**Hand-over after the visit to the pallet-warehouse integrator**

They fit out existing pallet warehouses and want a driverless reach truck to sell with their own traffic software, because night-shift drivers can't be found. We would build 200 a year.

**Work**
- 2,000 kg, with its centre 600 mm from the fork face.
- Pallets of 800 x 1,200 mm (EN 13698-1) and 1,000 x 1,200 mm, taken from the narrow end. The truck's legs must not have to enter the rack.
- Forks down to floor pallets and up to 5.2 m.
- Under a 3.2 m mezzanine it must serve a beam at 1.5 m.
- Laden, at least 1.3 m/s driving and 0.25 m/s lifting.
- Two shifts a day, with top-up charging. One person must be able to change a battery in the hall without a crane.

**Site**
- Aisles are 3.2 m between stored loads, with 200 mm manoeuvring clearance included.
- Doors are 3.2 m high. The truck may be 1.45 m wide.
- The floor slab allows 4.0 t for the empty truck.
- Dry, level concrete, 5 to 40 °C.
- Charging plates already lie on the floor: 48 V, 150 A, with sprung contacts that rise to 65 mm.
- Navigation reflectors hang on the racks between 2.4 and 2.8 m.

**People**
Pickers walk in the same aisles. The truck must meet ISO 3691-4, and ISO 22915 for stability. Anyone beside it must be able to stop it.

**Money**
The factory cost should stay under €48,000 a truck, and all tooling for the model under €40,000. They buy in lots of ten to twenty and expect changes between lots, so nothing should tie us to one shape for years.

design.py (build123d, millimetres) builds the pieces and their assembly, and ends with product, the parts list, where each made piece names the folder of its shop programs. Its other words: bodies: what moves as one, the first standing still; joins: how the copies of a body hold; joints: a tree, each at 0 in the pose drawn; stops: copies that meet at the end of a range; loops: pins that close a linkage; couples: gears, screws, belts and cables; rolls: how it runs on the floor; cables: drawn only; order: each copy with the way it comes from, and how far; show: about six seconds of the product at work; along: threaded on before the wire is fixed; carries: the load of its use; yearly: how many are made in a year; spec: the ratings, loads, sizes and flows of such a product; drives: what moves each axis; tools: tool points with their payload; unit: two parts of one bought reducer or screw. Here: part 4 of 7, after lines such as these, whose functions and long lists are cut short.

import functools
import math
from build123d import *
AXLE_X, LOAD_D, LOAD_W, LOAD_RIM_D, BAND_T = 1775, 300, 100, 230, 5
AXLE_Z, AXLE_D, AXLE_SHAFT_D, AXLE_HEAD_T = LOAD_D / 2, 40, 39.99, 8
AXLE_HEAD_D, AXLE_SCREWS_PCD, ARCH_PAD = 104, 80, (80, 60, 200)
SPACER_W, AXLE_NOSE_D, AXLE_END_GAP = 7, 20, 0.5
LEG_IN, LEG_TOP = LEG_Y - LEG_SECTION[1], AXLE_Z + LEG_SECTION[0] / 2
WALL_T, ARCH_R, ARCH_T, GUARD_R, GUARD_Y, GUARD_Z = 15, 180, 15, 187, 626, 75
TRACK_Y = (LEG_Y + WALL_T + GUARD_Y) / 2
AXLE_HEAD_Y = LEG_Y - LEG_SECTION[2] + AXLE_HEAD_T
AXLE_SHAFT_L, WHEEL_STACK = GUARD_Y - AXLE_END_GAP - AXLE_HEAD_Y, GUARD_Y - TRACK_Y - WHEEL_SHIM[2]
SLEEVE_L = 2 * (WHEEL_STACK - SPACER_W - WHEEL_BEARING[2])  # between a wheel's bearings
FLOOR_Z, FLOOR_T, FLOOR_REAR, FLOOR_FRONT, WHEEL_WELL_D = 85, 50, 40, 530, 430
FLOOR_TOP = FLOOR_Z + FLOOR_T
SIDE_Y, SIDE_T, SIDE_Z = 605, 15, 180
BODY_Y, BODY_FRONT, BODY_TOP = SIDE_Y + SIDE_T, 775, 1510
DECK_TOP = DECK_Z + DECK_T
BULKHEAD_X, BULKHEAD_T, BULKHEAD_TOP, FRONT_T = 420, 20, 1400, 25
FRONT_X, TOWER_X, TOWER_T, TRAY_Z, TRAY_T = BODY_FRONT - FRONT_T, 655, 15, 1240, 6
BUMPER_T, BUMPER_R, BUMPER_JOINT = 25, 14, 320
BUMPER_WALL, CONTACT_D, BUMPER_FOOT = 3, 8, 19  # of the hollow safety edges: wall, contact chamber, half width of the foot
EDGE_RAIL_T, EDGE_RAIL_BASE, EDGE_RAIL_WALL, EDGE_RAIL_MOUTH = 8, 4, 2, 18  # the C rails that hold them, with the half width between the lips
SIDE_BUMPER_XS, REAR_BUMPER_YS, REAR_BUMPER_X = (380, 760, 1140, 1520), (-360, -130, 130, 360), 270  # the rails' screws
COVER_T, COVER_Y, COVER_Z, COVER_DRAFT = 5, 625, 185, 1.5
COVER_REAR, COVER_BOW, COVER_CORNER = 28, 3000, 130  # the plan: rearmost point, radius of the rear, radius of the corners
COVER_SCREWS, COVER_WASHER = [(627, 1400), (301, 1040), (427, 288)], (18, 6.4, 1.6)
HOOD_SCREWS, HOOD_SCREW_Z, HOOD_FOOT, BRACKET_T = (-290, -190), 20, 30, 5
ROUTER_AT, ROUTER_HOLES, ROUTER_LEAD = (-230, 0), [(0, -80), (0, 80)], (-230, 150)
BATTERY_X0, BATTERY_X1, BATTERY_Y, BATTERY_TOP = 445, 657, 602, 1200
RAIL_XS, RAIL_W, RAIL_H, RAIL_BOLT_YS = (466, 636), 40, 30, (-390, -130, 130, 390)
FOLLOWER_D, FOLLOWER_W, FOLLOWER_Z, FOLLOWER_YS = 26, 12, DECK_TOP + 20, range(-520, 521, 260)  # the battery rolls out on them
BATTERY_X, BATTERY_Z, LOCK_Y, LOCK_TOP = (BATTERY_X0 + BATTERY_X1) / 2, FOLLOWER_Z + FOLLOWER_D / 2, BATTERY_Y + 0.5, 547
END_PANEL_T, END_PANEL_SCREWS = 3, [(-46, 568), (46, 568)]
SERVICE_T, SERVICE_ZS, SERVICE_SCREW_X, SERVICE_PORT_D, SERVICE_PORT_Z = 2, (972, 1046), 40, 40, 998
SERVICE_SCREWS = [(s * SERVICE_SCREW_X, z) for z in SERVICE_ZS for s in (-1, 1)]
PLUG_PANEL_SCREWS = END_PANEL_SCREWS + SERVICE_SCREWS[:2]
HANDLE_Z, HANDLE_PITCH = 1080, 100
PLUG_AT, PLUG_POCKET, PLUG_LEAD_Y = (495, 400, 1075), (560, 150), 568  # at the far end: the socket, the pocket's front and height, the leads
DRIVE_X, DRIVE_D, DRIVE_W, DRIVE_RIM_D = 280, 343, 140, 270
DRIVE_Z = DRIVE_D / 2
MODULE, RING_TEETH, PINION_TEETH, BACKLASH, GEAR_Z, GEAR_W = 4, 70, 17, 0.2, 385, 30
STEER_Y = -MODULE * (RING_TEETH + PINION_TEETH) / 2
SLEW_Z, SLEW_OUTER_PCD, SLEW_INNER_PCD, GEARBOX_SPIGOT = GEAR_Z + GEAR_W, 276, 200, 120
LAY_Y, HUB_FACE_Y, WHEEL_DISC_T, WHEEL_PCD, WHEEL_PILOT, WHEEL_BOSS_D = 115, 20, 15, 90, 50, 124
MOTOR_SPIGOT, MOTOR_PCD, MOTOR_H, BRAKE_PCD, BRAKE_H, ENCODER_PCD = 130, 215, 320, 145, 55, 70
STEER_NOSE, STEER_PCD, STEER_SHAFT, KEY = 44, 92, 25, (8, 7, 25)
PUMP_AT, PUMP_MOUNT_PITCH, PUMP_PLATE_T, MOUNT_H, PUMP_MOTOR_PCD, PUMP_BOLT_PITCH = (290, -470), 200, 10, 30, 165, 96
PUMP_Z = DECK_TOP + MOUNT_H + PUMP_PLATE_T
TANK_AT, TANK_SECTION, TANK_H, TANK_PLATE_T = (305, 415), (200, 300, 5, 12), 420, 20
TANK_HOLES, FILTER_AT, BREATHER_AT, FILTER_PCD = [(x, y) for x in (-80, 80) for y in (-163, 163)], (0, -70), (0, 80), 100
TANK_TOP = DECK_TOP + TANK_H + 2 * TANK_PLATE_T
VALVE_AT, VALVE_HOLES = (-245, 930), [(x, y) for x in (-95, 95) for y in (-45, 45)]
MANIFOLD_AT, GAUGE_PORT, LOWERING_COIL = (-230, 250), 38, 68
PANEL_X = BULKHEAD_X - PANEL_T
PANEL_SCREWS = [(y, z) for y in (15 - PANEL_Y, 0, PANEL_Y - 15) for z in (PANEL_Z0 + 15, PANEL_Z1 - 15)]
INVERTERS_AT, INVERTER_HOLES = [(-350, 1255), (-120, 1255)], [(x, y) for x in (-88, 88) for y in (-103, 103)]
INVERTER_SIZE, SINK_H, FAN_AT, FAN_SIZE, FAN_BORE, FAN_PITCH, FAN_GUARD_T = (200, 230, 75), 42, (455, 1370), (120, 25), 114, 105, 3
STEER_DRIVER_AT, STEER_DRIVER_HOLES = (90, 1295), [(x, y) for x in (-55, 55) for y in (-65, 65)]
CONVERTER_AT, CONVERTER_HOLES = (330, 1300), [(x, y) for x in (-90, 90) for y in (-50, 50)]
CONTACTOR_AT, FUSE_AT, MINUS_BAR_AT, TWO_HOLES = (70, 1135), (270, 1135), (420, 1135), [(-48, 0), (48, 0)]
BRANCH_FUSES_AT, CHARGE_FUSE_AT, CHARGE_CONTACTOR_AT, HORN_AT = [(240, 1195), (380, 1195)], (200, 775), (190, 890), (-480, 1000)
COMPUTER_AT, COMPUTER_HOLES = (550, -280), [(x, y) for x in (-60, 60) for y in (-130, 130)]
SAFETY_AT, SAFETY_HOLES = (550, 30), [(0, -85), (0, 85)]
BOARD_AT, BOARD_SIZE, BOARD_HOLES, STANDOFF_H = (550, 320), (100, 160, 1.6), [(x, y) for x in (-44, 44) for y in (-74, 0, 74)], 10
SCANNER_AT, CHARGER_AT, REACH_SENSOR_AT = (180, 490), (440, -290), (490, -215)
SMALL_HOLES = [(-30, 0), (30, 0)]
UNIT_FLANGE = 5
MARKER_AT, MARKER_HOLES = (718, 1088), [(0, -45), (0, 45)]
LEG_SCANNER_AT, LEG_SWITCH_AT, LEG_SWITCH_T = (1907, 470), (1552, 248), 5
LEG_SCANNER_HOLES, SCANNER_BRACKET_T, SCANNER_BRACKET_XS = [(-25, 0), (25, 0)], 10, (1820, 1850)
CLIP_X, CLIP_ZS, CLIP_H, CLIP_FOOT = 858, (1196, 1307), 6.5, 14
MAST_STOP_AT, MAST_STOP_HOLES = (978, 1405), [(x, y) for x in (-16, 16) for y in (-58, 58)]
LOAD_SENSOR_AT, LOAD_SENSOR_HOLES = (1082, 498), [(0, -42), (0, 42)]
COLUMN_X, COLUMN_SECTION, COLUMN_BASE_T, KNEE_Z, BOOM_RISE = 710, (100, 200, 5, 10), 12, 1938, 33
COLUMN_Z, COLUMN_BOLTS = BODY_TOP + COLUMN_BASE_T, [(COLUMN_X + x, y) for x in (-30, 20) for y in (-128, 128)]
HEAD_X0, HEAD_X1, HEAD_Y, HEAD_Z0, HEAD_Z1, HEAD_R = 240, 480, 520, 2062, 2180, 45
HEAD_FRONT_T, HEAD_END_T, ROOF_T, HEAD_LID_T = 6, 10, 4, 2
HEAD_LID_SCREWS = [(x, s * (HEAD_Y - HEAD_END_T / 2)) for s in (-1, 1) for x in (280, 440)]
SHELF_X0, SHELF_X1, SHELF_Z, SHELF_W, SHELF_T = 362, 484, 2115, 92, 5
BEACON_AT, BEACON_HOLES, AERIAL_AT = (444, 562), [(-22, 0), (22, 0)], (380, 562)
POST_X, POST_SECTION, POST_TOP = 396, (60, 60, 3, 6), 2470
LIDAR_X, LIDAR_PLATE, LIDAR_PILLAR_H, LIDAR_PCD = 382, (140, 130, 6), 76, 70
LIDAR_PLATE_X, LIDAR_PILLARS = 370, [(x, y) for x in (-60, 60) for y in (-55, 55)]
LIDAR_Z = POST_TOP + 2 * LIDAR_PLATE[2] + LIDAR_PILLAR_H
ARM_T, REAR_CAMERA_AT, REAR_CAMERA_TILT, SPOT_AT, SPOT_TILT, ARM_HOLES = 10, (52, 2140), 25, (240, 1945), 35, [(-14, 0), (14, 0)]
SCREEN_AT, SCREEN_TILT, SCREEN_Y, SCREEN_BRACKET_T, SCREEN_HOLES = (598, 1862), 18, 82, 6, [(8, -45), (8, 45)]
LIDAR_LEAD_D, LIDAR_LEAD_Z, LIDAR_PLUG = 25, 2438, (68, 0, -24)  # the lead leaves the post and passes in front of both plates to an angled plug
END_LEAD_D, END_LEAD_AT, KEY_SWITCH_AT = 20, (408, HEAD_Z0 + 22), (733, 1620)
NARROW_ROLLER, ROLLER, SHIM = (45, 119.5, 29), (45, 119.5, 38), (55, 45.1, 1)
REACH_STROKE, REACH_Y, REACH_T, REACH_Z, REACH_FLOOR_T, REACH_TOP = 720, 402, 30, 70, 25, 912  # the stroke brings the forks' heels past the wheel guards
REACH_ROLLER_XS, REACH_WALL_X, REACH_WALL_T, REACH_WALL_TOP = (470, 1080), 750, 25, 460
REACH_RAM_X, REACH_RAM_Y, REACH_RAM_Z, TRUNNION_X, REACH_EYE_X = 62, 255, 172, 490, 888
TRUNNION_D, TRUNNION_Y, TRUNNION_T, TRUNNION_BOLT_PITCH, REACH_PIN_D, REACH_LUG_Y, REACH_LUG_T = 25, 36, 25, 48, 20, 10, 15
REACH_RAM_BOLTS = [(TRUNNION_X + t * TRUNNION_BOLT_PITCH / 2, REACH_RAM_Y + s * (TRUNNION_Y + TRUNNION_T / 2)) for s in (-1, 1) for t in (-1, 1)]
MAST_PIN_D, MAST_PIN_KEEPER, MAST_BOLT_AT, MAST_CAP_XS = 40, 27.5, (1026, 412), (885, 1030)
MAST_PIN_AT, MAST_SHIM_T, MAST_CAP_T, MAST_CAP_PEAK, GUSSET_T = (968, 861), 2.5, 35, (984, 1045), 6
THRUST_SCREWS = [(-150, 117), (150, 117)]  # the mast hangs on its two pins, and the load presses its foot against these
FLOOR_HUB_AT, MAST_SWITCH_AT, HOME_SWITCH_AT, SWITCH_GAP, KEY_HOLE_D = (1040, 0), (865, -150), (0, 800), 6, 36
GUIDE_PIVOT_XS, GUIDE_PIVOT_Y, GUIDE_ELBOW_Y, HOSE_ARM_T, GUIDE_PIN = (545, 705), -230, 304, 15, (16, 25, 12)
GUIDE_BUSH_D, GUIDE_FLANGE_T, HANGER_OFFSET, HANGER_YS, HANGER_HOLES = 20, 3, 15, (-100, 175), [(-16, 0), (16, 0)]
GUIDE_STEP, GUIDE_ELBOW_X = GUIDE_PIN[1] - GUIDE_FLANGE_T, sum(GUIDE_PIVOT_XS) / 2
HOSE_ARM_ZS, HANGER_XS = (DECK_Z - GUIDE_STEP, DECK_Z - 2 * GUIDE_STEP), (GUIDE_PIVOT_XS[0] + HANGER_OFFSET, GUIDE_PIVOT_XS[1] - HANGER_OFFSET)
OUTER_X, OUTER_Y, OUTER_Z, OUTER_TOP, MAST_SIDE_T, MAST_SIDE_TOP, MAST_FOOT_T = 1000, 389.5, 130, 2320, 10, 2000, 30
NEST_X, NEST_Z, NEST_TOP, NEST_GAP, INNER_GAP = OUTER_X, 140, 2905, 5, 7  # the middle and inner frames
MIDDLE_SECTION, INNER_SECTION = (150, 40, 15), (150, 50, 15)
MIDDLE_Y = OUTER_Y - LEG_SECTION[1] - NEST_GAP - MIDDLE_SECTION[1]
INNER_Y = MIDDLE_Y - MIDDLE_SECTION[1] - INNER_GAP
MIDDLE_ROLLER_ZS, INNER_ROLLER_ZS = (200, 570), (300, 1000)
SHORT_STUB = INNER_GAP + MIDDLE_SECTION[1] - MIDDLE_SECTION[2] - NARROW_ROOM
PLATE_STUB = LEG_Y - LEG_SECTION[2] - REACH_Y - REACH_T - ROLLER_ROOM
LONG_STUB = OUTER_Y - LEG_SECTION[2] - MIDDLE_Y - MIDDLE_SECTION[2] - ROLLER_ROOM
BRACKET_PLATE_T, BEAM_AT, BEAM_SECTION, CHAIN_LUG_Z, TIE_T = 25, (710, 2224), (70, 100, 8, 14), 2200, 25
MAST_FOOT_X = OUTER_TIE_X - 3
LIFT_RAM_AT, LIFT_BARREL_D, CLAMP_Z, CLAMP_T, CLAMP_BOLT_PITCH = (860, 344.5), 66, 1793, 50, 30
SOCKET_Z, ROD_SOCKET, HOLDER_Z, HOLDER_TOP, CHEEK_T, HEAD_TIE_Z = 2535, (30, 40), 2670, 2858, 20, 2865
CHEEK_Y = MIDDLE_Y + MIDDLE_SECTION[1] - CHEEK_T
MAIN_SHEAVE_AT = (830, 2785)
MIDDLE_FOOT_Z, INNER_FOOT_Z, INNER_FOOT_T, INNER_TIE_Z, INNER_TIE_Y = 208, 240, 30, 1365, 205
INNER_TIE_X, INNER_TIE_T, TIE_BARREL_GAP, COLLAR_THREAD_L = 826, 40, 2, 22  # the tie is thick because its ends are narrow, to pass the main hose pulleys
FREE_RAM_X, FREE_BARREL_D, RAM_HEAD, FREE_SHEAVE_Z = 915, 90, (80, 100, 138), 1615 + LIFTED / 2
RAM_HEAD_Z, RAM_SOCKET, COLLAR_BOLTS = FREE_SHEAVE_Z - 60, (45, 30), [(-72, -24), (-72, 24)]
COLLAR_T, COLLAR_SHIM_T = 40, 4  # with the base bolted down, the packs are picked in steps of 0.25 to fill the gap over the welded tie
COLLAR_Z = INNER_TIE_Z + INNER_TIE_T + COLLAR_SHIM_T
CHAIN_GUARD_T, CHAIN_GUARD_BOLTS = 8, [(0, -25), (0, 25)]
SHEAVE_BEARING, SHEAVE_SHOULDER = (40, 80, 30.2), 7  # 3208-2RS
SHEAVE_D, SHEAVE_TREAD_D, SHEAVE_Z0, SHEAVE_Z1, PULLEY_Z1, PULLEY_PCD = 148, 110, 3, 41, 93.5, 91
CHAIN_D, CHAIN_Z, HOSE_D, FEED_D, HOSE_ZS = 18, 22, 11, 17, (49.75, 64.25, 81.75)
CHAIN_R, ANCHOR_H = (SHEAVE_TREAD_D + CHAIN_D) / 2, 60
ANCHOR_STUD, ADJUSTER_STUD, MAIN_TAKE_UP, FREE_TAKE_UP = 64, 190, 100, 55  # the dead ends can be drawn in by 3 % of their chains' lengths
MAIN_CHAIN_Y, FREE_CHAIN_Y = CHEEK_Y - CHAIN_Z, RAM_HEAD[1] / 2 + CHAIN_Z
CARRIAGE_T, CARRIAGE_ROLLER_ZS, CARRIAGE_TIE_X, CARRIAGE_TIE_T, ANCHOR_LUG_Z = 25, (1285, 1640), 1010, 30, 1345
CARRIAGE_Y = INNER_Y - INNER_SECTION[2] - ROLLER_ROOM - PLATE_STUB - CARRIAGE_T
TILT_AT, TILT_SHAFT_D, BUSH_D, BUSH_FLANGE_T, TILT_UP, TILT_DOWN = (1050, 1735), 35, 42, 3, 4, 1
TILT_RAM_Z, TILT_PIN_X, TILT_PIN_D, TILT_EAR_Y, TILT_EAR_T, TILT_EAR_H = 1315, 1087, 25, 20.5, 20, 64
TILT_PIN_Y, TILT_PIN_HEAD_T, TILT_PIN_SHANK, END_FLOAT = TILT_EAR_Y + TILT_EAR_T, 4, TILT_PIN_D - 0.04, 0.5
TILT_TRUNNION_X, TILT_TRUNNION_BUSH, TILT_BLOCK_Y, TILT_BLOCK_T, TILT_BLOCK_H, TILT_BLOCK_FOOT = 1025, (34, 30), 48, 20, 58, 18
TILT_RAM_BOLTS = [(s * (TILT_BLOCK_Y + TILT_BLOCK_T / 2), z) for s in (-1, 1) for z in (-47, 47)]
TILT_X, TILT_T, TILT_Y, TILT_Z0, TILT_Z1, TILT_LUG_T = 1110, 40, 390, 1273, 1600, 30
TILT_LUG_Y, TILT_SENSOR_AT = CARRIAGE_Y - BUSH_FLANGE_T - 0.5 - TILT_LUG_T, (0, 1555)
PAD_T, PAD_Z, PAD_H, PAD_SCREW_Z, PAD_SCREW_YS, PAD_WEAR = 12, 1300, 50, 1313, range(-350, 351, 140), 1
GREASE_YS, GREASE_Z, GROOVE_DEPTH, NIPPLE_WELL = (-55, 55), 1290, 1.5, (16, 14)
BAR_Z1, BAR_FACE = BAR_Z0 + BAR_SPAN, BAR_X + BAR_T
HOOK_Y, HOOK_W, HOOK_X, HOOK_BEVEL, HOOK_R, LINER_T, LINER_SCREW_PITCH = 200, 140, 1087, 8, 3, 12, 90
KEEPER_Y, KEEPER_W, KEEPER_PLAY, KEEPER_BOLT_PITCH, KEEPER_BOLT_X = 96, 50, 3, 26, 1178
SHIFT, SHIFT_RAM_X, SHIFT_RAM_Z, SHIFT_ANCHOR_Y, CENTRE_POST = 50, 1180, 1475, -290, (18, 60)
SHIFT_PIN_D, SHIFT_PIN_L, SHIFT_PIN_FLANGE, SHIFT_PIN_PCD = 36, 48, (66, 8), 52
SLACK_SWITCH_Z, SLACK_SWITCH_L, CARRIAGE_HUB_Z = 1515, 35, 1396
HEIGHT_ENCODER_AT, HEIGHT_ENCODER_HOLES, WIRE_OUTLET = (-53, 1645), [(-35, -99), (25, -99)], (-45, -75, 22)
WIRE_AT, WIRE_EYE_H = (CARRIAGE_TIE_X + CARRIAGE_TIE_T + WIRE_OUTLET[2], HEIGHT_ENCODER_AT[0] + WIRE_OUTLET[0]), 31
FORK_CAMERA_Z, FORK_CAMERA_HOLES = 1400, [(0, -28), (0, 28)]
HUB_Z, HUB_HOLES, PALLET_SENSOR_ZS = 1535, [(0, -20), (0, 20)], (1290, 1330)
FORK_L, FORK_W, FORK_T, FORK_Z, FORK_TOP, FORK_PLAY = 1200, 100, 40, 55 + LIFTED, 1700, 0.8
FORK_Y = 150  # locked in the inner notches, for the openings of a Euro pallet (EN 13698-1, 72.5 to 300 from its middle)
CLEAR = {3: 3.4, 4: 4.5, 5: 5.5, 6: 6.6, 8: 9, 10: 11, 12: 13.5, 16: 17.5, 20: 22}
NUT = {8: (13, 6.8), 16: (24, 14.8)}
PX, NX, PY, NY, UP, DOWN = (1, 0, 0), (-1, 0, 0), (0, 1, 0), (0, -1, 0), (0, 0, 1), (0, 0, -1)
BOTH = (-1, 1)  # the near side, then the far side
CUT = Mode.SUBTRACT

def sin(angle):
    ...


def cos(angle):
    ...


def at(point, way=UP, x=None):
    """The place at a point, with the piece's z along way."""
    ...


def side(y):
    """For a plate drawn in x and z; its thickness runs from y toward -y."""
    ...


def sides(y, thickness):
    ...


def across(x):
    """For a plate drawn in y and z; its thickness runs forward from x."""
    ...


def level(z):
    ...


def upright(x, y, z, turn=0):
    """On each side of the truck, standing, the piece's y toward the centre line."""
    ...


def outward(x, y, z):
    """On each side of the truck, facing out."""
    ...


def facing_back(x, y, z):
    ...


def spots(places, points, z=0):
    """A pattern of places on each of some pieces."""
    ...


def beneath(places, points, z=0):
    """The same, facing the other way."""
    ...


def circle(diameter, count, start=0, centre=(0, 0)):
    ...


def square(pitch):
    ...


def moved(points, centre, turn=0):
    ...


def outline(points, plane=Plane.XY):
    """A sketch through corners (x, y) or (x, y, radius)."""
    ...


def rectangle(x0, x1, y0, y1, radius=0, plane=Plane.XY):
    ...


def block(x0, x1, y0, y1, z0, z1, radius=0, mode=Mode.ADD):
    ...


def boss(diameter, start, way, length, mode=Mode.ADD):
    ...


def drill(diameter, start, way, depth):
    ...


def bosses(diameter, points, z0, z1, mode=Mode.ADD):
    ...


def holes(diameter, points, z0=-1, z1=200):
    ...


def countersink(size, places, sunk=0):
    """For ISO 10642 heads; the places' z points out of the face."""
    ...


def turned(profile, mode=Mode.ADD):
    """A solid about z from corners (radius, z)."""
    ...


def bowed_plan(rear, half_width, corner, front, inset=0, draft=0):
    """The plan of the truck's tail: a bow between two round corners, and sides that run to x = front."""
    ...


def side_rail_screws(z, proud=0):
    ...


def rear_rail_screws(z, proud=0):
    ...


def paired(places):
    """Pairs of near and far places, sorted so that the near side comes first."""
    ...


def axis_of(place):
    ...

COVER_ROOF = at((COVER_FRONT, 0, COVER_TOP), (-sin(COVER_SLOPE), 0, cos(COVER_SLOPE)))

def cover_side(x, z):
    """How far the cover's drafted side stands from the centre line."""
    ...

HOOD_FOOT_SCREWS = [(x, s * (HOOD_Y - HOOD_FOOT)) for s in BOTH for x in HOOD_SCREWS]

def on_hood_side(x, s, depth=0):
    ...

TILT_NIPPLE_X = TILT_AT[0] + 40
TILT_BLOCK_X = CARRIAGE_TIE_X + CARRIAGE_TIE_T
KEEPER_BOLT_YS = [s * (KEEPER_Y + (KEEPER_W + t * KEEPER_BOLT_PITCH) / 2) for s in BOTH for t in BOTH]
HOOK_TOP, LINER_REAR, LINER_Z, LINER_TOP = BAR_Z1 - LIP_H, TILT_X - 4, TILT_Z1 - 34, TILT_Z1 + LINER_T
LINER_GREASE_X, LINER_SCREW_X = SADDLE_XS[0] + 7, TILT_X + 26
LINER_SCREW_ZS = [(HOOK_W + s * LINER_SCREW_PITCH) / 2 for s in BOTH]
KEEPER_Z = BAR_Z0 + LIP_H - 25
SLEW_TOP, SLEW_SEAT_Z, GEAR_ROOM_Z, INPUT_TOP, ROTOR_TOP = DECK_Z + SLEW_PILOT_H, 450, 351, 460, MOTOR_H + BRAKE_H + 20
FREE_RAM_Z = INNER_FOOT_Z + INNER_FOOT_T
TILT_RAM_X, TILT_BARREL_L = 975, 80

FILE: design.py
def make_hose_hanger():
    with BuildPart() as hanger:
        block(-27, 27, -10, 10, -98, 0, 4)
        extrude(rectangle(-19, 19, -91, -20, 10, Plane.XZ), 10, both=True, mode=CUT)
        holes(6, HANGER_HOLES, -14, 0)
    return hanger.part


def make_cable_clip():
    with BuildPart() as clip:
        block(0, CLIP_FOOT + 6, -6, 6, 0, 3)
        boss(2 * CLIP_H - 1, (0, -6, CLIP_H), PY, 12)
        drill(6.2, (0, -6, CLIP_H), PY, 12)
        holes(CLEAR[4], [(CLIP_FOOT, 0)])
    return clip.part


def make_horn():
    with BuildPart() as horn:
        block(-56, 56, -12, 12, 0, UNIT_FLANGE, 6)
        turned([(0, 0), (40, 0), (40, 24), (30, 34), (8, 30), (0, 30)])
        holes(CLEAR[6], TWO_HOLES)
    return horn.part


def make_radio():
    with BuildPart() as radio:
        block(-45, 45, -95, 95, 0, 38, 6)
        bosses(10, [(25, y) for y in (-70, 70)], 38, 170)
        holes(5, ROUTER_HOLES, 0, 12)
    return radio.part


def make_lidar():
    with BuildPart() as lidar:
        turned([(0, 0), (50, 0), (50, 18), (48, 18), (48, 104), (50, 104), (50, 112), (44, 118), (0, 118)])
        boss(14, (48, 0, 9), PX, LIDAR_PLUG[0] - 48)
        boss(15, LIDAR_PLUG, UP, 17 - LIDAR_PLUG[2])
        holes(6, circle(LIDAR_PCD, 4, 45), 0, 14)
    return lidar.part


def make_beacon():
    with BuildPart() as beacon:
        turned([(0, 0), (38, 0), (38, 20), (36, 20), (36, 92, 26), (0, 92)])
        holes(4, BEACON_HOLES, 0, 12)
    return beacon.part


def make_aerial():
    with BuildPart() as aerial:
        turned([(0, -13), (4, -13), (4, 0), (10, 0), (10, 90), (5, 96), (4, 120), (0, 120)])
    return aerial.part


def make_rear_camera():
    with BuildPart() as camera:
        extrude(outline(moved([(-34, -26), (30, -26), (30, 26), (-34, 26)], (0, 0), REAR_CAMERA_TILT)), 95)
        for z in (22, 73):
            boss(24, (0, 0, z), (-cos(REAR_CAMERA_TILT), -sin(REAR_CAMERA_TILT), 0), 38)
        holes(4, ARM_HOLES, 0, 12)
    return camera.part


def make_spot_lamp():
    """Throws a blue spot on the floor behind the truck."""
    with BuildPart() as lamp:
        block(-22, 22, -12, 12, 0, 16, 4)
        boss(50, (-28, 0, 38), PX, 52)
        boss(56, (-34, 0, 38), PX, 10)
        holes(4, ARM_HOLES, 0, 11)
    return lamp.part


def make_screen():
    with BuildPart() as screen:
        extrude(outline([(-25, -85, 6), (25, -70, 12), (25, 85, 8), (-25, 85, 6)]), 2 * SCREEN_Y)
        block(-25, -23, -68, 68, 14, 2 * SCREEN_Y - 14, mode=CUT)
        holes(5, SCREEN_HOLES, 0, 12)
        holes(5, SCREEN_HOLES, 2 * SCREEN_Y - 12)
    return screen.part


def make_cable_bush(hole, wall):
    r = hole / 2 + 0.2
    with BuildPart() as bush:
        turned([(r - 2, -wall), (r - 0.6, -wall), (r, 1 - wall), (r, 0), (r + 2, 0), (r + 2, 2), (r - 2, 2)])
    return bush.part


def make_service_cap():
    r = SERVICE_PORT_D / 2 + 0.2
    with BuildPart() as cap:
        turned([(0, -SERVICE_T - 2), (r - 0.6, -SERVICE_T - 2), (r, -SERVICE_T - 1), (r, 0), (r + 4, 0), (r + 4, 1.5), (r + 2, 3), (0, 3)])
    return cap.part


def make_gland():
    with BuildPart() as gland:
        turned([(3.5, -8), (6, -8), (6, 0), (8.5, 0), (8.5, 16), (6, 22), (3.5, 22)])
    return gland.part


def make_marker_lamp():
    with BuildPart() as lamp:
        block(-46, 46, -56, 56, 0, UNIT_FLANGE, 8)
        block(-44, 44, -38, 38, 0, 22, 8)
        holes(CLEAR[4], MARKER_HOLES)
    return lamp.part


def make_stop_head():
    with BuildPart() as head:
        turned([(0, -24), (11, -24), (11, 0), (15, 0), (15, 8), (10, 8), (10, 12), (20, 12), (20, 24, 7), (0, 24)])
    return head.part


def make_key_switch():
    with BuildPart() as head:
        turned([(0, -24), (11, -24), (11, 0), (15, 0), (15, 6), (11, 12), (0, 12)])
        block(-1.2, 1.2, -4.5, 4.5, 2, 12, mode=CUT)
    return head.part


def make_stop_contacts():
    with BuildPart() as contacts:
        bosses(30, [(0, 0)], -COVER_T - 48, -COVER_T)
        holes(22, [(0, 0)], -26, 0)
    return contacts.part


def make_mast_stop_box():
    with BuildPart() as box:
        block(-24, 24, -65, 65, 0, 3, 4)
        block(-31, 31, -44, 44, 0, 42, 8)
        boss(16, (-30, 0, 14), NX, 28)
        holes(CLEAR[4], MAST_STOP_HOLES)
        holes(20.2, [(0, 0)], 26)
    return box.part


def make_mast_stop_button():
    with BuildPart() as button:
        turned([(0, 30), (10, 30), (10, 48), (28, 48), (28, 64, 10), (0, 64)])
    return button.part


def make_flat_sensor(length, width, depth, pattern, size):
    """A sensor that two screws hold through its ends."""
    with BuildPart() as sensor:
        block(-length / 2, length / 2, -width / 2, width / 2, 0, UNIT_FLANGE, 3)
        inside = max(abs(c) for p in pattern for c in p) - size
        block(*((-inside, inside, -width / 2, width / 2) if pattern[0][0] else (-length / 2, length / 2, -inside, inside)), 0, depth, 3)
        holes(CLEAR[size], pattern)
    return sensor.part


def make_slack_switch():
    """A taut chain holds its sprung plunger in and its contacts shut; a slack one lets it out by 6. z = 0 is the seat of its lock nut."""
    nose, chain = -CARRIAGE_TIE_T - 5, FREE_RAM_X + CHAIN_R + CHAIN_D / 2 - CARRIAGE_TIE_X - CARRIAGE_TIE_T
    with BuildPart() as switch:
        turned([(0, chain), (7, chain), (9, chain + 2), (9, chain + 5), (4, chain + 5), (4, nose), (10, nose), (10, SLACK_SWITCH_L - 10), (6, SLACK_SWITCH_L - 8), (6, SLACK_SWITCH_L), (0, SLACK_SWITCH_L)])
        with BuildSketch():
            RegularPolygon(13.5, 6, major_radius=False)
        extrude(amount=6)
    return switch.part

def make_height_encoder():
    """The drum's housing on its strap, with the encoder behind it; y is the truck's z."""
    x, y, z = WIRE_OUTLET
    with BuildPart() as encoder:
        block(-55, 55, -55, 55, 0, 55, 8)
        block(-47, 37, HEIGHT_ENCODER_HOLES[0][1] - 11, 0, 0, UNIT_FLANGE, 4)
        bosses(58, [(0, 0)], -40, 0)
        boss(14, (x, y, z), PY, 25)
        holes(CLEAR[6], HEIGHT_ENCODER_HOLES)
    return encoder.part


def make_wire_eye():
    with BuildPart() as eye:
        turned([(0, -12), (3, -12), (3, 0), (8.5, 0), (8.5, 4), (4, 8), (0, 8)])
        with Locations(at((0, 0, WIRE_EYE_H - 14), PX)):
            Torus(11, 3)
    return eye.part


def make_charging_shoe():
    with BuildPart() as shoe:
        block(-58, 58, -70, 70, 0, UNIT_FLANGE, 6)
        block(-38, 38, -70, 70, 0, 26, 6)
        for s in BOTH:
            block(-30, 30, s * 38 - 22, s * 38 + 22, 26, 30, 4)
        holes(CLEAR[6], TWO_HOLES)
    return shoe.part


def make_lock_pin():
    with BuildPart() as pin:
        turned([(0, BAR_Z1 - 8 - FORK_TOP), (5, BAR_Z1 - 8 - FORK_TOP), (5, -33), (10, -33), (10, 0), (12, 0), (12, 8), (6, 8), (6, 16), (15.5, 20), (15.5, 32), (0, 34)])
    return pin.part


def mirrored(half):
    """A section from its half on +x."""
    return outline(half + [(-x, *rest) for x, *rest in half[::-1]])


def edge_rail_section():
    """x is up the floor plate's edge, y out from it."""
    side, lip = FLOOR_T / 2, EDGE_RAIL_T - EDGE_RAIL_WALL
    return mirrored([(side, 0), (side, EDGE_RAIL_T), (EDGE_RAIL_MOUTH, EDGE_RAIL_T), (EDGE_RAIL_MOUTH, lip), (side - EDGE_RAIL_WALL, lip), (side - EDGE_RAIL_WALL, EDGE_RAIL_BASE)])


def bumper_section():
    """Its foot clips behind the rail's lips, over the heads of the rail's screws."""
    side, neck, lip = FLOOR_T / 2, EDGE_RAIL_MOUTH - 0.2, EDGE_RAIL_T - EDGE_RAIL_WALL
    return mirrored([(neck, EDGE_RAIL_BASE + 0.2), (BUMPER_FOOT, lip), (neck, lip), (neck, EDGE_RAIL_T), (side, EDGE_RAIL_T), (side, EDGE_RAIL_T + BUMPER_T, BUMPER_R)])


def bumper_hollow():
    """The sealed contact chamber at the front, and the room behind it that gives the overtravel."""
    side, front = FLOOR_T / 2 - BUMPER_WALL, EDGE_RAIL_T + BUMPER_T - BUMPER_WALL
    with BuildSketch() as sketch:
        add(mirrored([(side, EDGE_RAIL_T + 1), (side, front, BUMPER_R - BUMPER_WALL)]))
        with Locations((0, front - 3)):
            Circle(CONTACT_D / 2 + 1.5, mode=CUT)
            Circle(CONTACT_D / 2)
    return sketch.sketch


def round_the_tail(section, end=BUMPER_JOINT, mode=Mode.ADD):
    """Sweeps a section along the floor plate's edge, from x = end on one side to the same on the other."""
    path = Wire((level(FLOOR_T / 2) * bowed_plan(FLOOR_REAR, BODY_Y, COVER_CORNER, end)).edges().sort_by(Axis.X)[:-1])
    start = path @ 0
    for face in section.faces():
        sweep(at(start, (-math.copysign(1, start.Y), 0, 0), UP) * face, path, mode=mode)


def along_the_side(section, short=0, mode=Mode.ADD):
    """Along x; z points out."""
    extrude(Plane.YZ * section, SIDE_BUMPER_X - BUMPER_JOINT - 1 - short, both=True, mode=mode)


SIDE_BUMPER_X = (SIDE_BUMPER_XS[0] + SIDE_BUMPER_XS[-1]) / 2


def make_rear_edge_rail():
    places = rear_rail_screws(FLOOR_T / 2, EDGE_RAIL_BASE)
    with BuildPart() as rail:
        round_the_tail(edge_rail_section())
        for place in places:
            drill(CLEAR[5], place.position, -Vector(axis_of(place)), EDGE_RAIL_T)
        countersink(5, places)
    return rail.part


def make_side_edge_rail():
    points = [(x - SIDE_BUMPER_X, 0) for x in SIDE_BUMPER_XS]
    with BuildPart() as rail:
        along_the_side(edge_rail_section())
        holes(CLEAR[5], points)
        countersink(5, spots([level(EDGE_RAIL_BASE)], points))
    return rail.part


def make_rear_bumper():
    with BuildPart() as bumper:
        round_the_tail(bumper_section())
        round_the_tail(bumper_hollow(), BUMPER_JOINT - BUMPER_WALL, CUT)
    return bumper.part


def make_side_bumper():
    with BuildPart() as bumper:
        along_the_side(bumper_section())
        along_the_side(bumper_hollow(), BUMPER_WALL, CUT)
    return bumper.part


COVER_GAPS = [round(cover_side(x, z) - COVER_T - BODY_Y + 0.2, 1) for x, z in COVER_SCREWS]


# ---------------------------------------------------------------- places that pieces share with their screws
CENTRE = [(0, 0)]
DRIVE_UNIT, ON_DECK, STEERING_PLACE = Pos(DRIVE_X, 0, 0), Pos(DRIVE_X, 0, DECK_TOP), Pos(DRIVE_X, STEER_Y, DECK_TOP)
DRIVE_AXLE, BRAKE_PLACE = at((DRIVE_X, 0, DRIVE_Z), PY), Pos(DRIVE_X, 0, DECK_TOP + MOTOR_H)
PINION_PLACE = Pos(DRIVE_X, STEER_Y, GEAR_Z) * Rot(0, 0, 90)
LOAD_WHEELS = outward(AXLE_X, TRACK_Y, AXLE_Z)
WHEEL_BEARINGS = [wheel * level(z) for wheel in LOAD_WHEELS for z in (SPACER_W - WHEEL_STACK, SLEEVE_L / 2)]
AXLE_PLACES = outward(AXLE_X, AXLE_HEAD_Y, AXLE_Z)
PUMP_PLACE, TANK_PLACE, TANK_LID = Pos(*PUMP_AT, PUMP_Z), Pos(*TANK_AT, DECK_TOP), Pos(*TANK_AT, TANK_TOP)
VALVE_PLACE, HORN_PLACE, PLUG_PLACE = facing_back(BULKHEAD_X, *VALVE_AT), facing_back(BULKHEAD_X, *HORN_AT), at(PLUG_AT, PY, UP)
SINK_PLACES = [facing_back(PANEL_X, *p) for p in INVERTERS_AT]
INVERTER_PLACES, (GAUGE_PLACE, LOWERING_COIL_PLACE) = spots(SINK_PLACES, CENTRE, SINK_H), [VALVE_PLACE * at((x, 55, 45), PY) for x in (GAUGE_PORT, LOWERING_COIL)]
FAN_PLACES, FAN_GUARD_PLACES = [facing_back(FRONT_X, s * FAN_AT[0], FAN_AT[1]) for s in BOTH], [at((BODY_FRONT, s * FAN_AT[0], FAN_AT[1]), PX) for s in BOTH]
MINUS_BAR_PLACE, CHARGE_CONTACTOR_PLACE = facing_back(PANEL_X, *MINUS_BAR_AT), facing_back(BULKHEAD_X, *CHARGE_CONTACTOR_AT)
STEER_DRIVER_PLACE, CONVERTER_PLACE, CONTACTOR_PLACE, FUSE_PLACE = [facing_back(PANEL_X, *p) for p in (STEER_DRIVER_AT, CONVERTER_AT, CONTACTOR_AT, FUSE_AT)]
STEER_FUSE_PLACE, LOGIC_FUSE_PLACE, CHARGE_FUSE_PLACE = *[facing_back(PANEL_X, *p) for p in BRANCH_FUSES_AT], facing_back(BULKHEAD_X, *CHARGE_FUSE_AT)
COMPUTER_PLACE, SAFETY_PLACE, BOARD_FOOT = [Pos(*p, TRAY_Z + TRAY_T) for p in (COMPUTER_AT, SAFETY_AT, BOARD_AT)]
BOARD_PLACE = BOARD_FOOT * level(STANDOFF_H)
SCANNER_PLACES, LEG_SCANNER_PLACES = upright(*SCANNER_AT, FLOOR_TOP, 90), [Pos(LEG_SCANNER_AT[0], s * LEG_SCANNER_AT[1], LEG_TOP) for s in BOTH]
CHARGER_PLACE, REACH_SENSOR_PLACE = at((*CHARGER_AT, FLOOR_Z), DOWN), at((*REACH_SENSOR_AT, FLOOR_TOP), UP, PY)
FLOOR_HUB_PLACE, MAST_SWITCH_PLACE = at((*FLOOR_HUB_AT, REACH_Z + REACH_FLOOR_T), UP, PY), at((*MAST_SWITCH_AT, OUTER_Z), UP, PY)
HOME_SWITCH_PLACE, WIRE_EYE_PLACE = at((BODY_FRONT, *HOME_SWITCH_AT), PX), Pos(*WIRE_AT, REACH_Z + REACH_FLOOR_T)
HEIGHT_ENCODER_PLACE, CARRIAGE_HUB_PLACE = at((TILT_BLOCK_X, *HEIGHT_ENCODER_AT), PX), at((TILT_BLOCK_X, 0, CARRIAGE_HUB_Z), PX)
SLACK_SWITCH_PLACES = [at((TILT_BLOCK_X, s * FREE_CHAIN_Y, SLACK_SWITCH_Z), PX) for s in BOTH]
LEG_SWITCH_PLACE, MANIFOLD_PLACE = side(LEG_IN) * Pos(*LEG_SWITCH_AT), facing_back(REACH_WALL_X, *MANIFOLD_AT)
MARKER_PLACES, MAST_STOP_PLACES, LOAD_SENSOR_PLACES = [outward(x, y, z) for (x, z), y in ((MARKER_AT, BODY_Y), (MAST_STOP_AT, OUTER_Y + MAST_SIDE_T), (LOAD_SENSOR_AT, REACH_Y + REACH_T))]
BATTERY_ENDS = [at((BATTERY_X, s * BATTERY_Y, 0), (0, s, 0), (-s, 0, 0)) for s in BOTH]
FOLLOWER_PLACES = [at((x - s * RAIL_W / 2, y, FOLLOWER_Z), (-s, 0, 0)) for s, x in zip(BOTH, RAIL_XS) for y in FOLLOWER_YS]
GUIDE_PIVOTS = [Pos(GUIDE_PIVOT_XS[0], GUIDE_PIVOT_Y, HOSE_ARM_ZS[0]), Pos(GUIDE_ELBOW_X, GUIDE_ELBOW_Y, HOSE_ARM_ZS[1]), Pos(GUIDE_PIVOT_XS[1], GUIDE_PIVOT_Y, HOSE_ARM_ZS[1])]
HANGER_PLACES = [Pos(x, y, z) for x, z in zip(HANGER_XS, HOSE_ARM_ZS) for y in HANGER_YS]
CLIP_PLACES = [at((CLIP_X, s * (OUTER_Y + MAST_SIDE_T), z), (0, s, 0)) for s in BOTH for z in CLIP_ZS]
LIDAR_FOOT, LIDAR_PLACE = Pos(LIDAR_PLATE_X, 0, POST_TOP), Pos(LIDAR_X, 0, LIDAR_Z)
BEACON_PLACES = [Pos(BEACON_AT[0], s * BEACON_AT[1], SHELF_Z) for s in BOTH]
REAR_CAMERA_PLACE, SPOT_PLACE = side(-ARM_T / 2) * Pos(*REAR_CAMERA_AT), side(-ARM_T / 2) * Pos(*SPOT_AT) * Rot(0, 0, SPOT_TILT)
SCREEN_PLACE = side(SCREEN_Y) * Pos(*SCREEN_AT) * Rot(0, 0, SCREEN_TILT)
RADIO_PLACE, KEY_SWITCH_PLACE = COVER_ROOF * Pos(*ROUTER_AT), at((KEY_SWITCH_AT[0], COLUMN_SECTION[1] / 2, KEY_SWITCH_AT[1]), PY)
REACH_RAM_PLACE, LIFT_RAM_PLACES = at((REACH_RAM_X, REACH_RAM_Y, REACH_RAM_Z), PX), [Pos(LIFT_RAM_AT[0], s * LIFT_RAM_AT[1], OUTER_Z) for s in BOTH]
FREE_RAM_PLACE, TILT_RAM_PLACE = Pos(FREE_RAM_X, 0, FREE_RAM_Z), at((TILT_RAM_X, 0, TILT_RAM_Z), PX)
SHIFT_RAM_PLACE, SHIFT_WASHER_PLACE = at((SHIFT_RAM_X, SHIFT_ANCHOR_Y, SHIFT_RAM_Z), PY), at((TILT_X - END_FLOAT, SHIFT_ANCHOR_Y, SHIFT_RAM_Z), NX)
SHIFT_PIN_PLACE, TILT_WASHER_PLACE = at((BAR_FACE, 0, SHIFT_RAM_Z), PX), at((TILT_PIN_X, TILT_PIN_Y + END_FLOAT, TILT_RAM_Z), PY)
TILT_SENSOR_PLACE, FORK_CAMERA_PLACE = facing_back(TILT_X, *TILT_SENSOR_AT), at((BAR_FACE, 0, FORK_CAMERA_Z), PX)
HUB_PLACE, FORK_PLACES = at((BAR_FACE, 0, HUB_Z), PX), sides(FORK_Y, FORK_W)
NIPPLE_PLACES = ([at((TILT_NIPPLE_X, s * (CARRIAGE_Y + CARRIAGE_T / 2), TILT_AT[1]), PX) for s in BOTH] + [Pos(LINER_GREASE_X, s * (HOOK_Y + HOOK_W / 2), HOOK_TOP) for s in BOTH]
                 + [at((BAR_FACE - NIPPLE_WELL[1], y, GREASE_Z), PX) for y in GREASE_YS])
SHEAVE_PLACES = [at((MAIN_SHEAVE_AT[0], s * CHEEK_Y, MAIN_SHEAVE_AT[1]), (0, -s, 0)) for s in BOTH] + outward(FREE_RAM_X, RAM_HEAD[1] / 2, FREE_SHEAVE_Z)
# The main chains' ends, then the free lift's: x, y, and the underside and the top of the plate that holds each
DEAD_ENDS = [(x - CHAIN_R, s * y, z, z + t) for x, y, z, t in ((MAIN_SHEAVE_AT[0], MAIN_CHAIN_Y, CHAIN_LUG_Z, TIE_T), (FREE_RAM_X, FREE_CHAIN_Y, INNER_TIE_Z, INNER_TIE_T)) for s in BOTH]
LIVE_ENDS = [(x + CHAIN_R, s * y, z, z + t) for x, y, z, t in ((MAIN_SHEAVE_AT[0], MAIN_CHAIN_Y, INNER_FOOT_Z, INNER_FOOT_T), (FREE_RAM_X, FREE_CHAIN_Y, ANCHOR_LUG_Z, TIE_T)) for s in BOTH]
ADJUSTER_PLACES = [Pos(x, y, top + NUT[16][1] + (MAIN_TAKE_UP, FREE_TAKE_UP)[k // 2]) for k, (x, y, _, top) in enumerate(DEAD_ENDS)]
ANCHOR_PLACES = [Pos(x, y, top) for x, y, _, top in LIVE_ENDS]
COVER_SEATS = paired([p for x, z in COVER_SCREWS for p in outward(x, cover_side(x, z) + 0.2, z)])
REACH_STUBS = paired([p for x in REACH_ROLLER_XS for p in outward(x, REACH_Y + REACH_T, AXLE_Z)])
CARRIAGE_STUBS = paired([p for z in CARRIAGE_ROLLER_ZS for p in outward(NEST_X, CARRIAGE_Y + CARRIAGE_T, z)])
MIDDLE_STUBS = paired([p for z in MIDDLE_ROLLER_ZS for p in outward(OUTER_X, MIDDLE_Y + MIDDLE_SECTION[2], z)])
INNER_STUBS = paired([p for z in INNER_ROLLER_ZS for p in outward(NEST_X, INNER_Y, z)])
MAST_PIN_PLACES, MAST_BOLT_PLACES = [outward(x, REACH_Y + REACH_T, z) for x, z in (MAST_PIN_AT, MAST_BOLT_AT)]
MAST_CAP_PLACES = [Pos(x, s * (REACH_Y + REACH_T / 2), REACH_TOP) for s in BOTH for x in MAST_CAP_XS]
REACH_PIN_PLACE = at((REACH_EYE_X, REACH_RAM_Y - REACH_LUG_Y - REACH_LUG_T, REACH_RAM_Z), NY)
REACH_PIN_L = 2 * (REACH_LUG_Y + REACH_LUG_T)
SHIM_PLACES = [p * level(shoulder) for stubs, shoulder in ((REACH_STUBS, PLATE_STUB), (MIDDLE_STUBS, LONG_STUB), (CARRIAGE_STUBS, PLATE_STUB), (INNER_STUBS, SHORT_STUB)) for p in stubs]
ROLLER_PLACES = [p * Rot(0, 0, 90) for p in spots(SHIM_PLACES[:4], CENTRE, SHIM[2])] + spots(SHIM_PLACES[4:12], CENTRE, SHIM[2])
NARROW_PLACES = spots(SHIM_PLACES[12:], CENTRE, SHIM[2])

# Screws: standard, size, length, places (z points out of the work)
SCREWS = {
    "Guard screw": ("ISO7380", 10, 20, outward(AXLE_X, GUARD_Y + WALL_T + 2.5, AXLE_Z)),
    "Axle screw": ("ISO10642", 8, 16, beneath(AXLE_PLACES, circle(AXLE_SCREWS_PCD, 6, 30), -AXLE_HEAD_T)),
    "Wheel bolt": ("ISO4762", 12, 30, beneath([DRIVE_AXLE], circle(WHEEL_PCD, 5), HUB_FACE_Y - WHEEL_DISC_T)),
    "Ring gear bolt": ("ISO4762", 10, 80, spots([DRIVE_UNIT], circle(SLEW_INNER_PCD, 8, 22.5), SLEW_SEAT_Z)),
    "Slewing ring bolt": ("ISO4762", 10, 50, spots([ON_DECK], circle(SLEW_OUTER_PCD, 8, 22.5))),
    "Traction motor bolt": ("ISO4762", 10, 35, spots([ON_DECK], circle(MOTOR_PCD, 4, 45), 15)),
    "Brake bolt": ("ISO4762", 8, 70, spots([BRAKE_PLACE], circle(BRAKE_PCD, 3), BRAKE_H)),
    "Encoder screw": ("ISO4762", 4, 12, spots([BRAKE_PLACE], circle(ENCODER_PCD, 2, 90), BRAKE_H + UNIT_FLANGE)),
    "Steering motor bolt": ("ISO4762", 6, 25, spots([STEERING_PLACE], circle(STEER_PCD, 4), 12)),
    "Pinion bolt": ("ISO4762", 10, 25, beneath([PINION_PLACE], CENTRE, -5)),
    "Pump motor bolt": ("ISO4762", 10, 25, beneath([PUMP_PLACE], circle(PUMP_MOTOR_PCD, 4), -PUMP_PLATE_T)),
    "Pump bolt": ("ISO4762", 10, 30, beneath([PUMP_PLACE], circle(PUMP_BOLT_PITCH, 2, 90), -14)),
    "Pump mount bolt": ("ISO4762", 8, 20, spots([PUMP_PLACE], square(PUMP_MOUNT_PITCH))),
    "Tank bolt": ("ISO4762", 8, 35, spots([TANK_PLACE], TANK_HOLES, TANK_PLATE_T)),
    "Filter bolt": ("ISO4762", 8, 20, spots([TANK_LID], circle(FILTER_PCD, 2, 0, FILTER_AT), 10)),
    "Valve bolt": ("ISO4762", 8, 25, spots([VALVE_PLACE], VALVE_HOLES, UNIT_FLANGE + 5)),
    "Panel bolt": ("ISO4762", 8, 25, [facing_back(PANEL_X, y, z) for y, z in PANEL_SCREWS]),
    "Inverter screw": ("ISO4762", 6, 55, spots(INVERTER_PLACES, INVERTER_HOLES, UNIT_FLANGE)),
    "Panel unit screw": ("ISO4762", 6, 14, spots([STEER_DRIVER_PLACE], STEER_DRIVER_HOLES, UNIT_FLANGE) + spots([CONVERTER_PLACE], CONVERTER_HOLES, UNIT_FLANGE)
                         + spots([CONTACTOR_PLACE, FUSE_PLACE, MINUS_BAR_PLACE, STEER_FUSE_PLACE, LOGIC_FUSE_PLACE, CHARGE_FUSE_PLACE, CHARGE_CONTACTOR_PLACE, HORN_PLACE], TWO_HOLES, UNIT_FLANGE)),
    "Fan screw": ("ISO4762", 4, 40, spots(FAN_GUARD_PLACES, square(FAN_PITCH), FAN_GUARD_T)),
    "Tray unit screw": ("ISO4762", 5, 10, spots([COMPUTER_PLACE], COMPUTER_HOLES, UNIT_FLANGE) + spots([SAFETY_PLACE], SAFETY_HOLES, UNIT_FLANGE)),
    "Board screw": ("ISO4762", 3, 6, spots([BOARD_PLACE], BOARD_HOLES, BOARD_SIZE[2])),
    "Scanner screw": ("ISO4762", 6, 16, spots([*SCANNER_PLACES, CHARGER_PLACE], TWO_HOLES, UNIT_FLANGE)),
    "Leg scanner screw": ("ISO7380", 5, 20, spots(LEG_SCANNER_PLACES, LEG_SCANNER_HOLES, SCANNER_BRACKET_T)),
    "Scanner bracket screw": ("ISO7380", 8, 25, [Pos(x, s * LEG_SCANNER_AT[1], LEG_TOP + SCANNER_BRACKET_T) for s in BOTH for x in SCANNER_BRACKET_XS]),
    "Reach sensor screw": ("ISO4762", 4, 12, spots([REACH_SENSOR_PLACE, HOME_SWITCH_PLACE], SMALL_HOLES, UNIT_FLANGE)),
    "Leg switch screw": ("ISO10642", 4, 12, spots([LEG_SWITCH_PLACE], ARM_HOLES, LEG_SWITCH_T)),
    "Marker screw": ("ISO7380", 4, 12, spots(MARKER_PLACES, MARKER_HOLES, UNIT_FLANGE)),
    "Bumper screw": ("ISO10642", 5, 16, side_rail_screws(FLOOR_Z + FLOOR_T / 2, EDGE_RAIL_BASE) + rear_rail_screws(FLOOR_Z + FLOOR_T / 2, EDGE_RAIL_BASE)),
    "Handle screw": ("ISO4762", 6, 12, beneath(BATTERY_ENDS[:1], [(s * HANDLE_PITCH / 2, HANDLE_Z) for s in BOTH])),
    "Battery panel screw": ("ISO7380", 6, 12, spots(BATTERY_ENDS[:1], END_PANEL_SCREWS, END_PANEL_T) + spots(BATTERY_ENDS[:1], SERVICE_SCREWS, END_PANEL_T + SERVICE_T)
                            + spots(BATTERY_ENDS[1:], PLUG_PANEL_SCREWS, END_PANEL_T)),
    "Rail screw": ("ISO10642", 8, 45, [Pos(x, y, DECK_TOP + RAIL_H) for x in RAIL_XS for y in RAIL_BOLT_YS]),
    "Battery lock screw": ("ISO7380", 8, 30, paired([p for x in RAIL_XS for p in outward(x, LOCK_Y + SIDE_T, DECK_TOP + RAIL_H / 2)])),
    "Cover screw": ("ISO7380", 6, 25, spots(COVER_SEATS[::3] + COVER_SEATS[2::3], CENTRE, COVER_WASHER[2])),
    "Short cover screw": ("ISO7380", 6, 20, spots(COVER_SEATS[1::3], CENTRE, COVER_WASHER[2])),
    "Hood bracket screw": ("ISO7380", 5, 10, beneath([COVER_ROOF], HOOD_FOOT_SCREWS, -COVER_T)),
    "Radio screw": ("ISO7380", 5, 12, beneath([RADIO_PLACE], ROUTER_HOLES, -COVER_T)),
    "Hood screw": ("ISO7380", 5, 8, [COVER_ROOF * on_hood_side(x, s) for s in BOTH for x in HOOD_SCREWS]),
    "Column bolt": ("ISO4762", 10, 25, spots([level(COLUMN_Z)], COLUMN_BOLTS)),
    "Head lid screw": ("ISO7380", 4, 10, beneath([level(HEAD_Z0 - HEAD_LID_T)], HEAD_LID_SCREWS)),
    "Beacon screw": ("ISO4762", 4, 12, beneath(BEACON_PLACES, BEACON_HOLES, -SHELF_T)),
    "Lidar screw": ("ISO4762", 6, 16, beneath([LIDAR_PLACE], circle(LIDAR_PCD, 4, 45), -LIDAR_PLATE[2])),
    "Lidar plate screw": ("ISO4762", 6, 16, spots([Pos(LIDAR_PLATE_X, 0, LIDAR_Z)], LIDAR_PILLARS)),
    "Arm screw": ("ISO4762", 4, 16, beneath([REAR_CAMERA_PLACE, SPOT_PLACE], ARM_HOLES, -ARM_T)),
    "Screen screw": ("ISO4762", 5, 14, spots([SCREEN_PLACE], SCREEN_HOLES, 2 * SCREEN_Y + SCREEN_BRACKET_T) + beneath([SCREEN_PLACE], SCREEN_HOLES, -SCREEN_BRACKET_T)),
    "Reach cylinder bolt": ("ISO4762", 12, 70, beneath([level(FLOOR_Z)], REACH_RAM_BOLTS)),
    "Hanger screw": ("ISO7380", 6, 25, spots(HANGER_PLACES, HANGER_HOLES, HOSE_ARM_T)),
    "Reach unit screw": ("ISO4762", 4, 12, spots([FLOOR_HUB_PLACE], HUB_HOLES, UNIT_FLANGE) + spots(LOAD_SENSOR_PLACES, LOAD_SENSOR_HOLES, UNIT_FLANGE)),
    "Manifold screw": ("ISO4762", 6, 16, spots([MANIFOLD_PLACE], TWO_HOLES, UNIT_FLANGE)),
    "Mast cap bolt": ("ISO4762", 12, 35, spots(MAST_CAP_PLACES, CENTRE, MAST_SHIM_T + 14)),
    "Mast foot bolt": ("ISO4762", 16, 65, spots(MAST_BOLT_PLACES, CENTRE, 3)),
    "Mast thrust screw": ("ISO4762", 16, 60, [facing_back(MAST_FOOT_X - 60, y, z) for y, z in THRUST_SCREWS]),
    "Mast switch screw": ("ISO4762", 4, 12, spots([MAST_SWITCH_PLACE], SMALL_HOLES, UNIT_FLANGE)),
    "Clip screw": ("ISO7380", 4, 10, spots(CLIP_PLACES, [(CLIP_FOOT, 0)], 3)),
    "Pin keeper screw": ("ISO7380", 6, 12, spots(MAST_PIN_PLACES, [(MAST_PIN_KEEPER, 0)], 4)),
    "Mast stop screw": ("ISO7380", 4, 10, spots(MAST_STOP_PLACES, MAST_STOP_HOLES, 3)),

    "Lift cylinder bolt": ("ISO10642", 12, 50, beneath(LIFT_RAM_PLACES, CENTRE, -MAST_FOOT_T)),
    "Clamp bolt": ("ISO4762", 8, 20, paired([p for s in BOTH for p in outward(LIFT_RAM_AT[0], OUTER_Y + MAST_SIDE_T, CLAMP_Z + (CLAMP_T + s * CLAMP_BOLT_PITCH) / 2)])),
    "Rod set screw": ("ISO4026", 8, 16, [at((LIFT_RAM_AT[0] - 29.9 / 2 - 16, s * LIFT_RAM_AT[1], SOCKET_Z + 20), NX) for s in BOTH]),
    "Free cylinder bolt": ("ISO4762", 12, 50, beneath([FREE_RAM_PLACE], CENTRE, -INNER_FOOT_T)),
    "Collar bolt": ("ISO4762", 10, 60, spots([Pos(FREE_RAM_X, 0, COLLAR_Z + COLLAR_T)], COLLAR_BOLTS)),
    "Ram set screw": ("ISO4026", 8, 16, [at((FREE_RAM_X - (RAM_SOCKET[0] - 0.1) / 2 - 16, 0, RAM_HEAD_Z + 15), NX)]),
    "Chain guard bolt": ("ISO4762", 8, 20, spots([Pos(FREE_RAM_X, 0, RAM_HEAD_Z + RAM_HEAD[2])], CHAIN_GUARD_BOLTS, CHAIN_GUARD_T)),
    "Sheave bolt": ("ISO4762", 10, 25, spots(SHEAVE_PLACES, CENTRE, SHEAVE_SHOULDER + SHEAVE_BEARING[2] + 5)),
    "Pulley screw": ("ISO4762", 5, 20, spots(SHEAVE_PLACES, circle(PULLEY_PCD, 3), SHEAVE_Z1 + 10)),
    "Tilt cylinder bolt": ("ISO4762", 10, 40, spots([at((TILT_BLOCK_X, 0, TILT_RAM_Z), PX)], TILT_RAM_BOLTS, TILT_BLOCK_FOOT)),
    "Shaft set screw": ("ISO4026", 8, 20, [Pos(TILT_AT[0], s * (TILT_LUG_Y + TILT_LUG_T / 2), TILT_AT[1] + TILT_SHAFT_D / 2 - 0.03 + 20) for s in BOTH]),
    "Pad screw": ("ISO10642", 6, 25, spots([across(TILT_X + TILT_T + PAD_T - PAD_WEAR)], [(y, PAD_SCREW_Z) for y in PAD_SCREW_YS])),
    "Tilt sensor screw": ("ISO4762", 4, 12, spots([TILT_SENSOR_PLACE], SMALL_HOLES, UNIT_FLANGE)),
    "Shift barrel bolt": ("ISO4762", 10, 25, spots([SHIFT_WASHER_PLACE], CENTRE, 5)),
    "Tilt pin screw": ("ISO7380", 10, 16, spots([TILT_WASHER_PLACE], CENTRE, 2.5)),
    "Pin set screw": ("ISO4026", 8, 16, [at((TILT_PIN_X, s * (TILT_EAR_Y + TILT_EAR_T / 2), TILT_RAM_Z - TILT_PIN_SHANK / 2 - 16), DOWN) for s in BOTH]),
    "Height encoder screw": ("ISO4762", 6, 16, spots([HEIGHT_ENCODER_PLACE], HEIGHT_ENCODER_HOLES, UNIT_FLANGE)),
    "Shift pin screw": ("ISO4762", 6, 25, spots([SHIFT_PIN_PLACE], circle(SHIFT_PIN_PCD, 4, 45), SHIFT_PIN_FLANGE[1])),
    "Liner screw": ("ISO4762", 6, 50, [Pos(LINER_SCREW_X, s * (HOOK_Y + z), HOOK_TOP) for s in BOTH for z in LINER_SCREW_ZS]),
    "Keeper bolt": ("ISO4762", 10, 45, [at((KEEPER_BOLT_X, y, KEEPER_Z), DOWN) for y in KEEPER_BOLT_YS]),
    "Fork camera screw": ("ISO4762", 5, 16, spots([FORK_CAMERA_PLACE], FORK_CAMERA_HOLES, UNIT_FLANGE)),
    "Pallet sensor screw": ("ISO4762", 5, 16, spots([across(BAR_FACE)], [(0, z) for z in PALLET_SENSOR_ZS], UNIT_FLANGE)),
    "Hub screw": ("ISO4762", 4, 12, spots([HUB_PLACE, CARRIAGE_HUB_PLACE], HUB_HOLES, UNIT_FLANGE)),
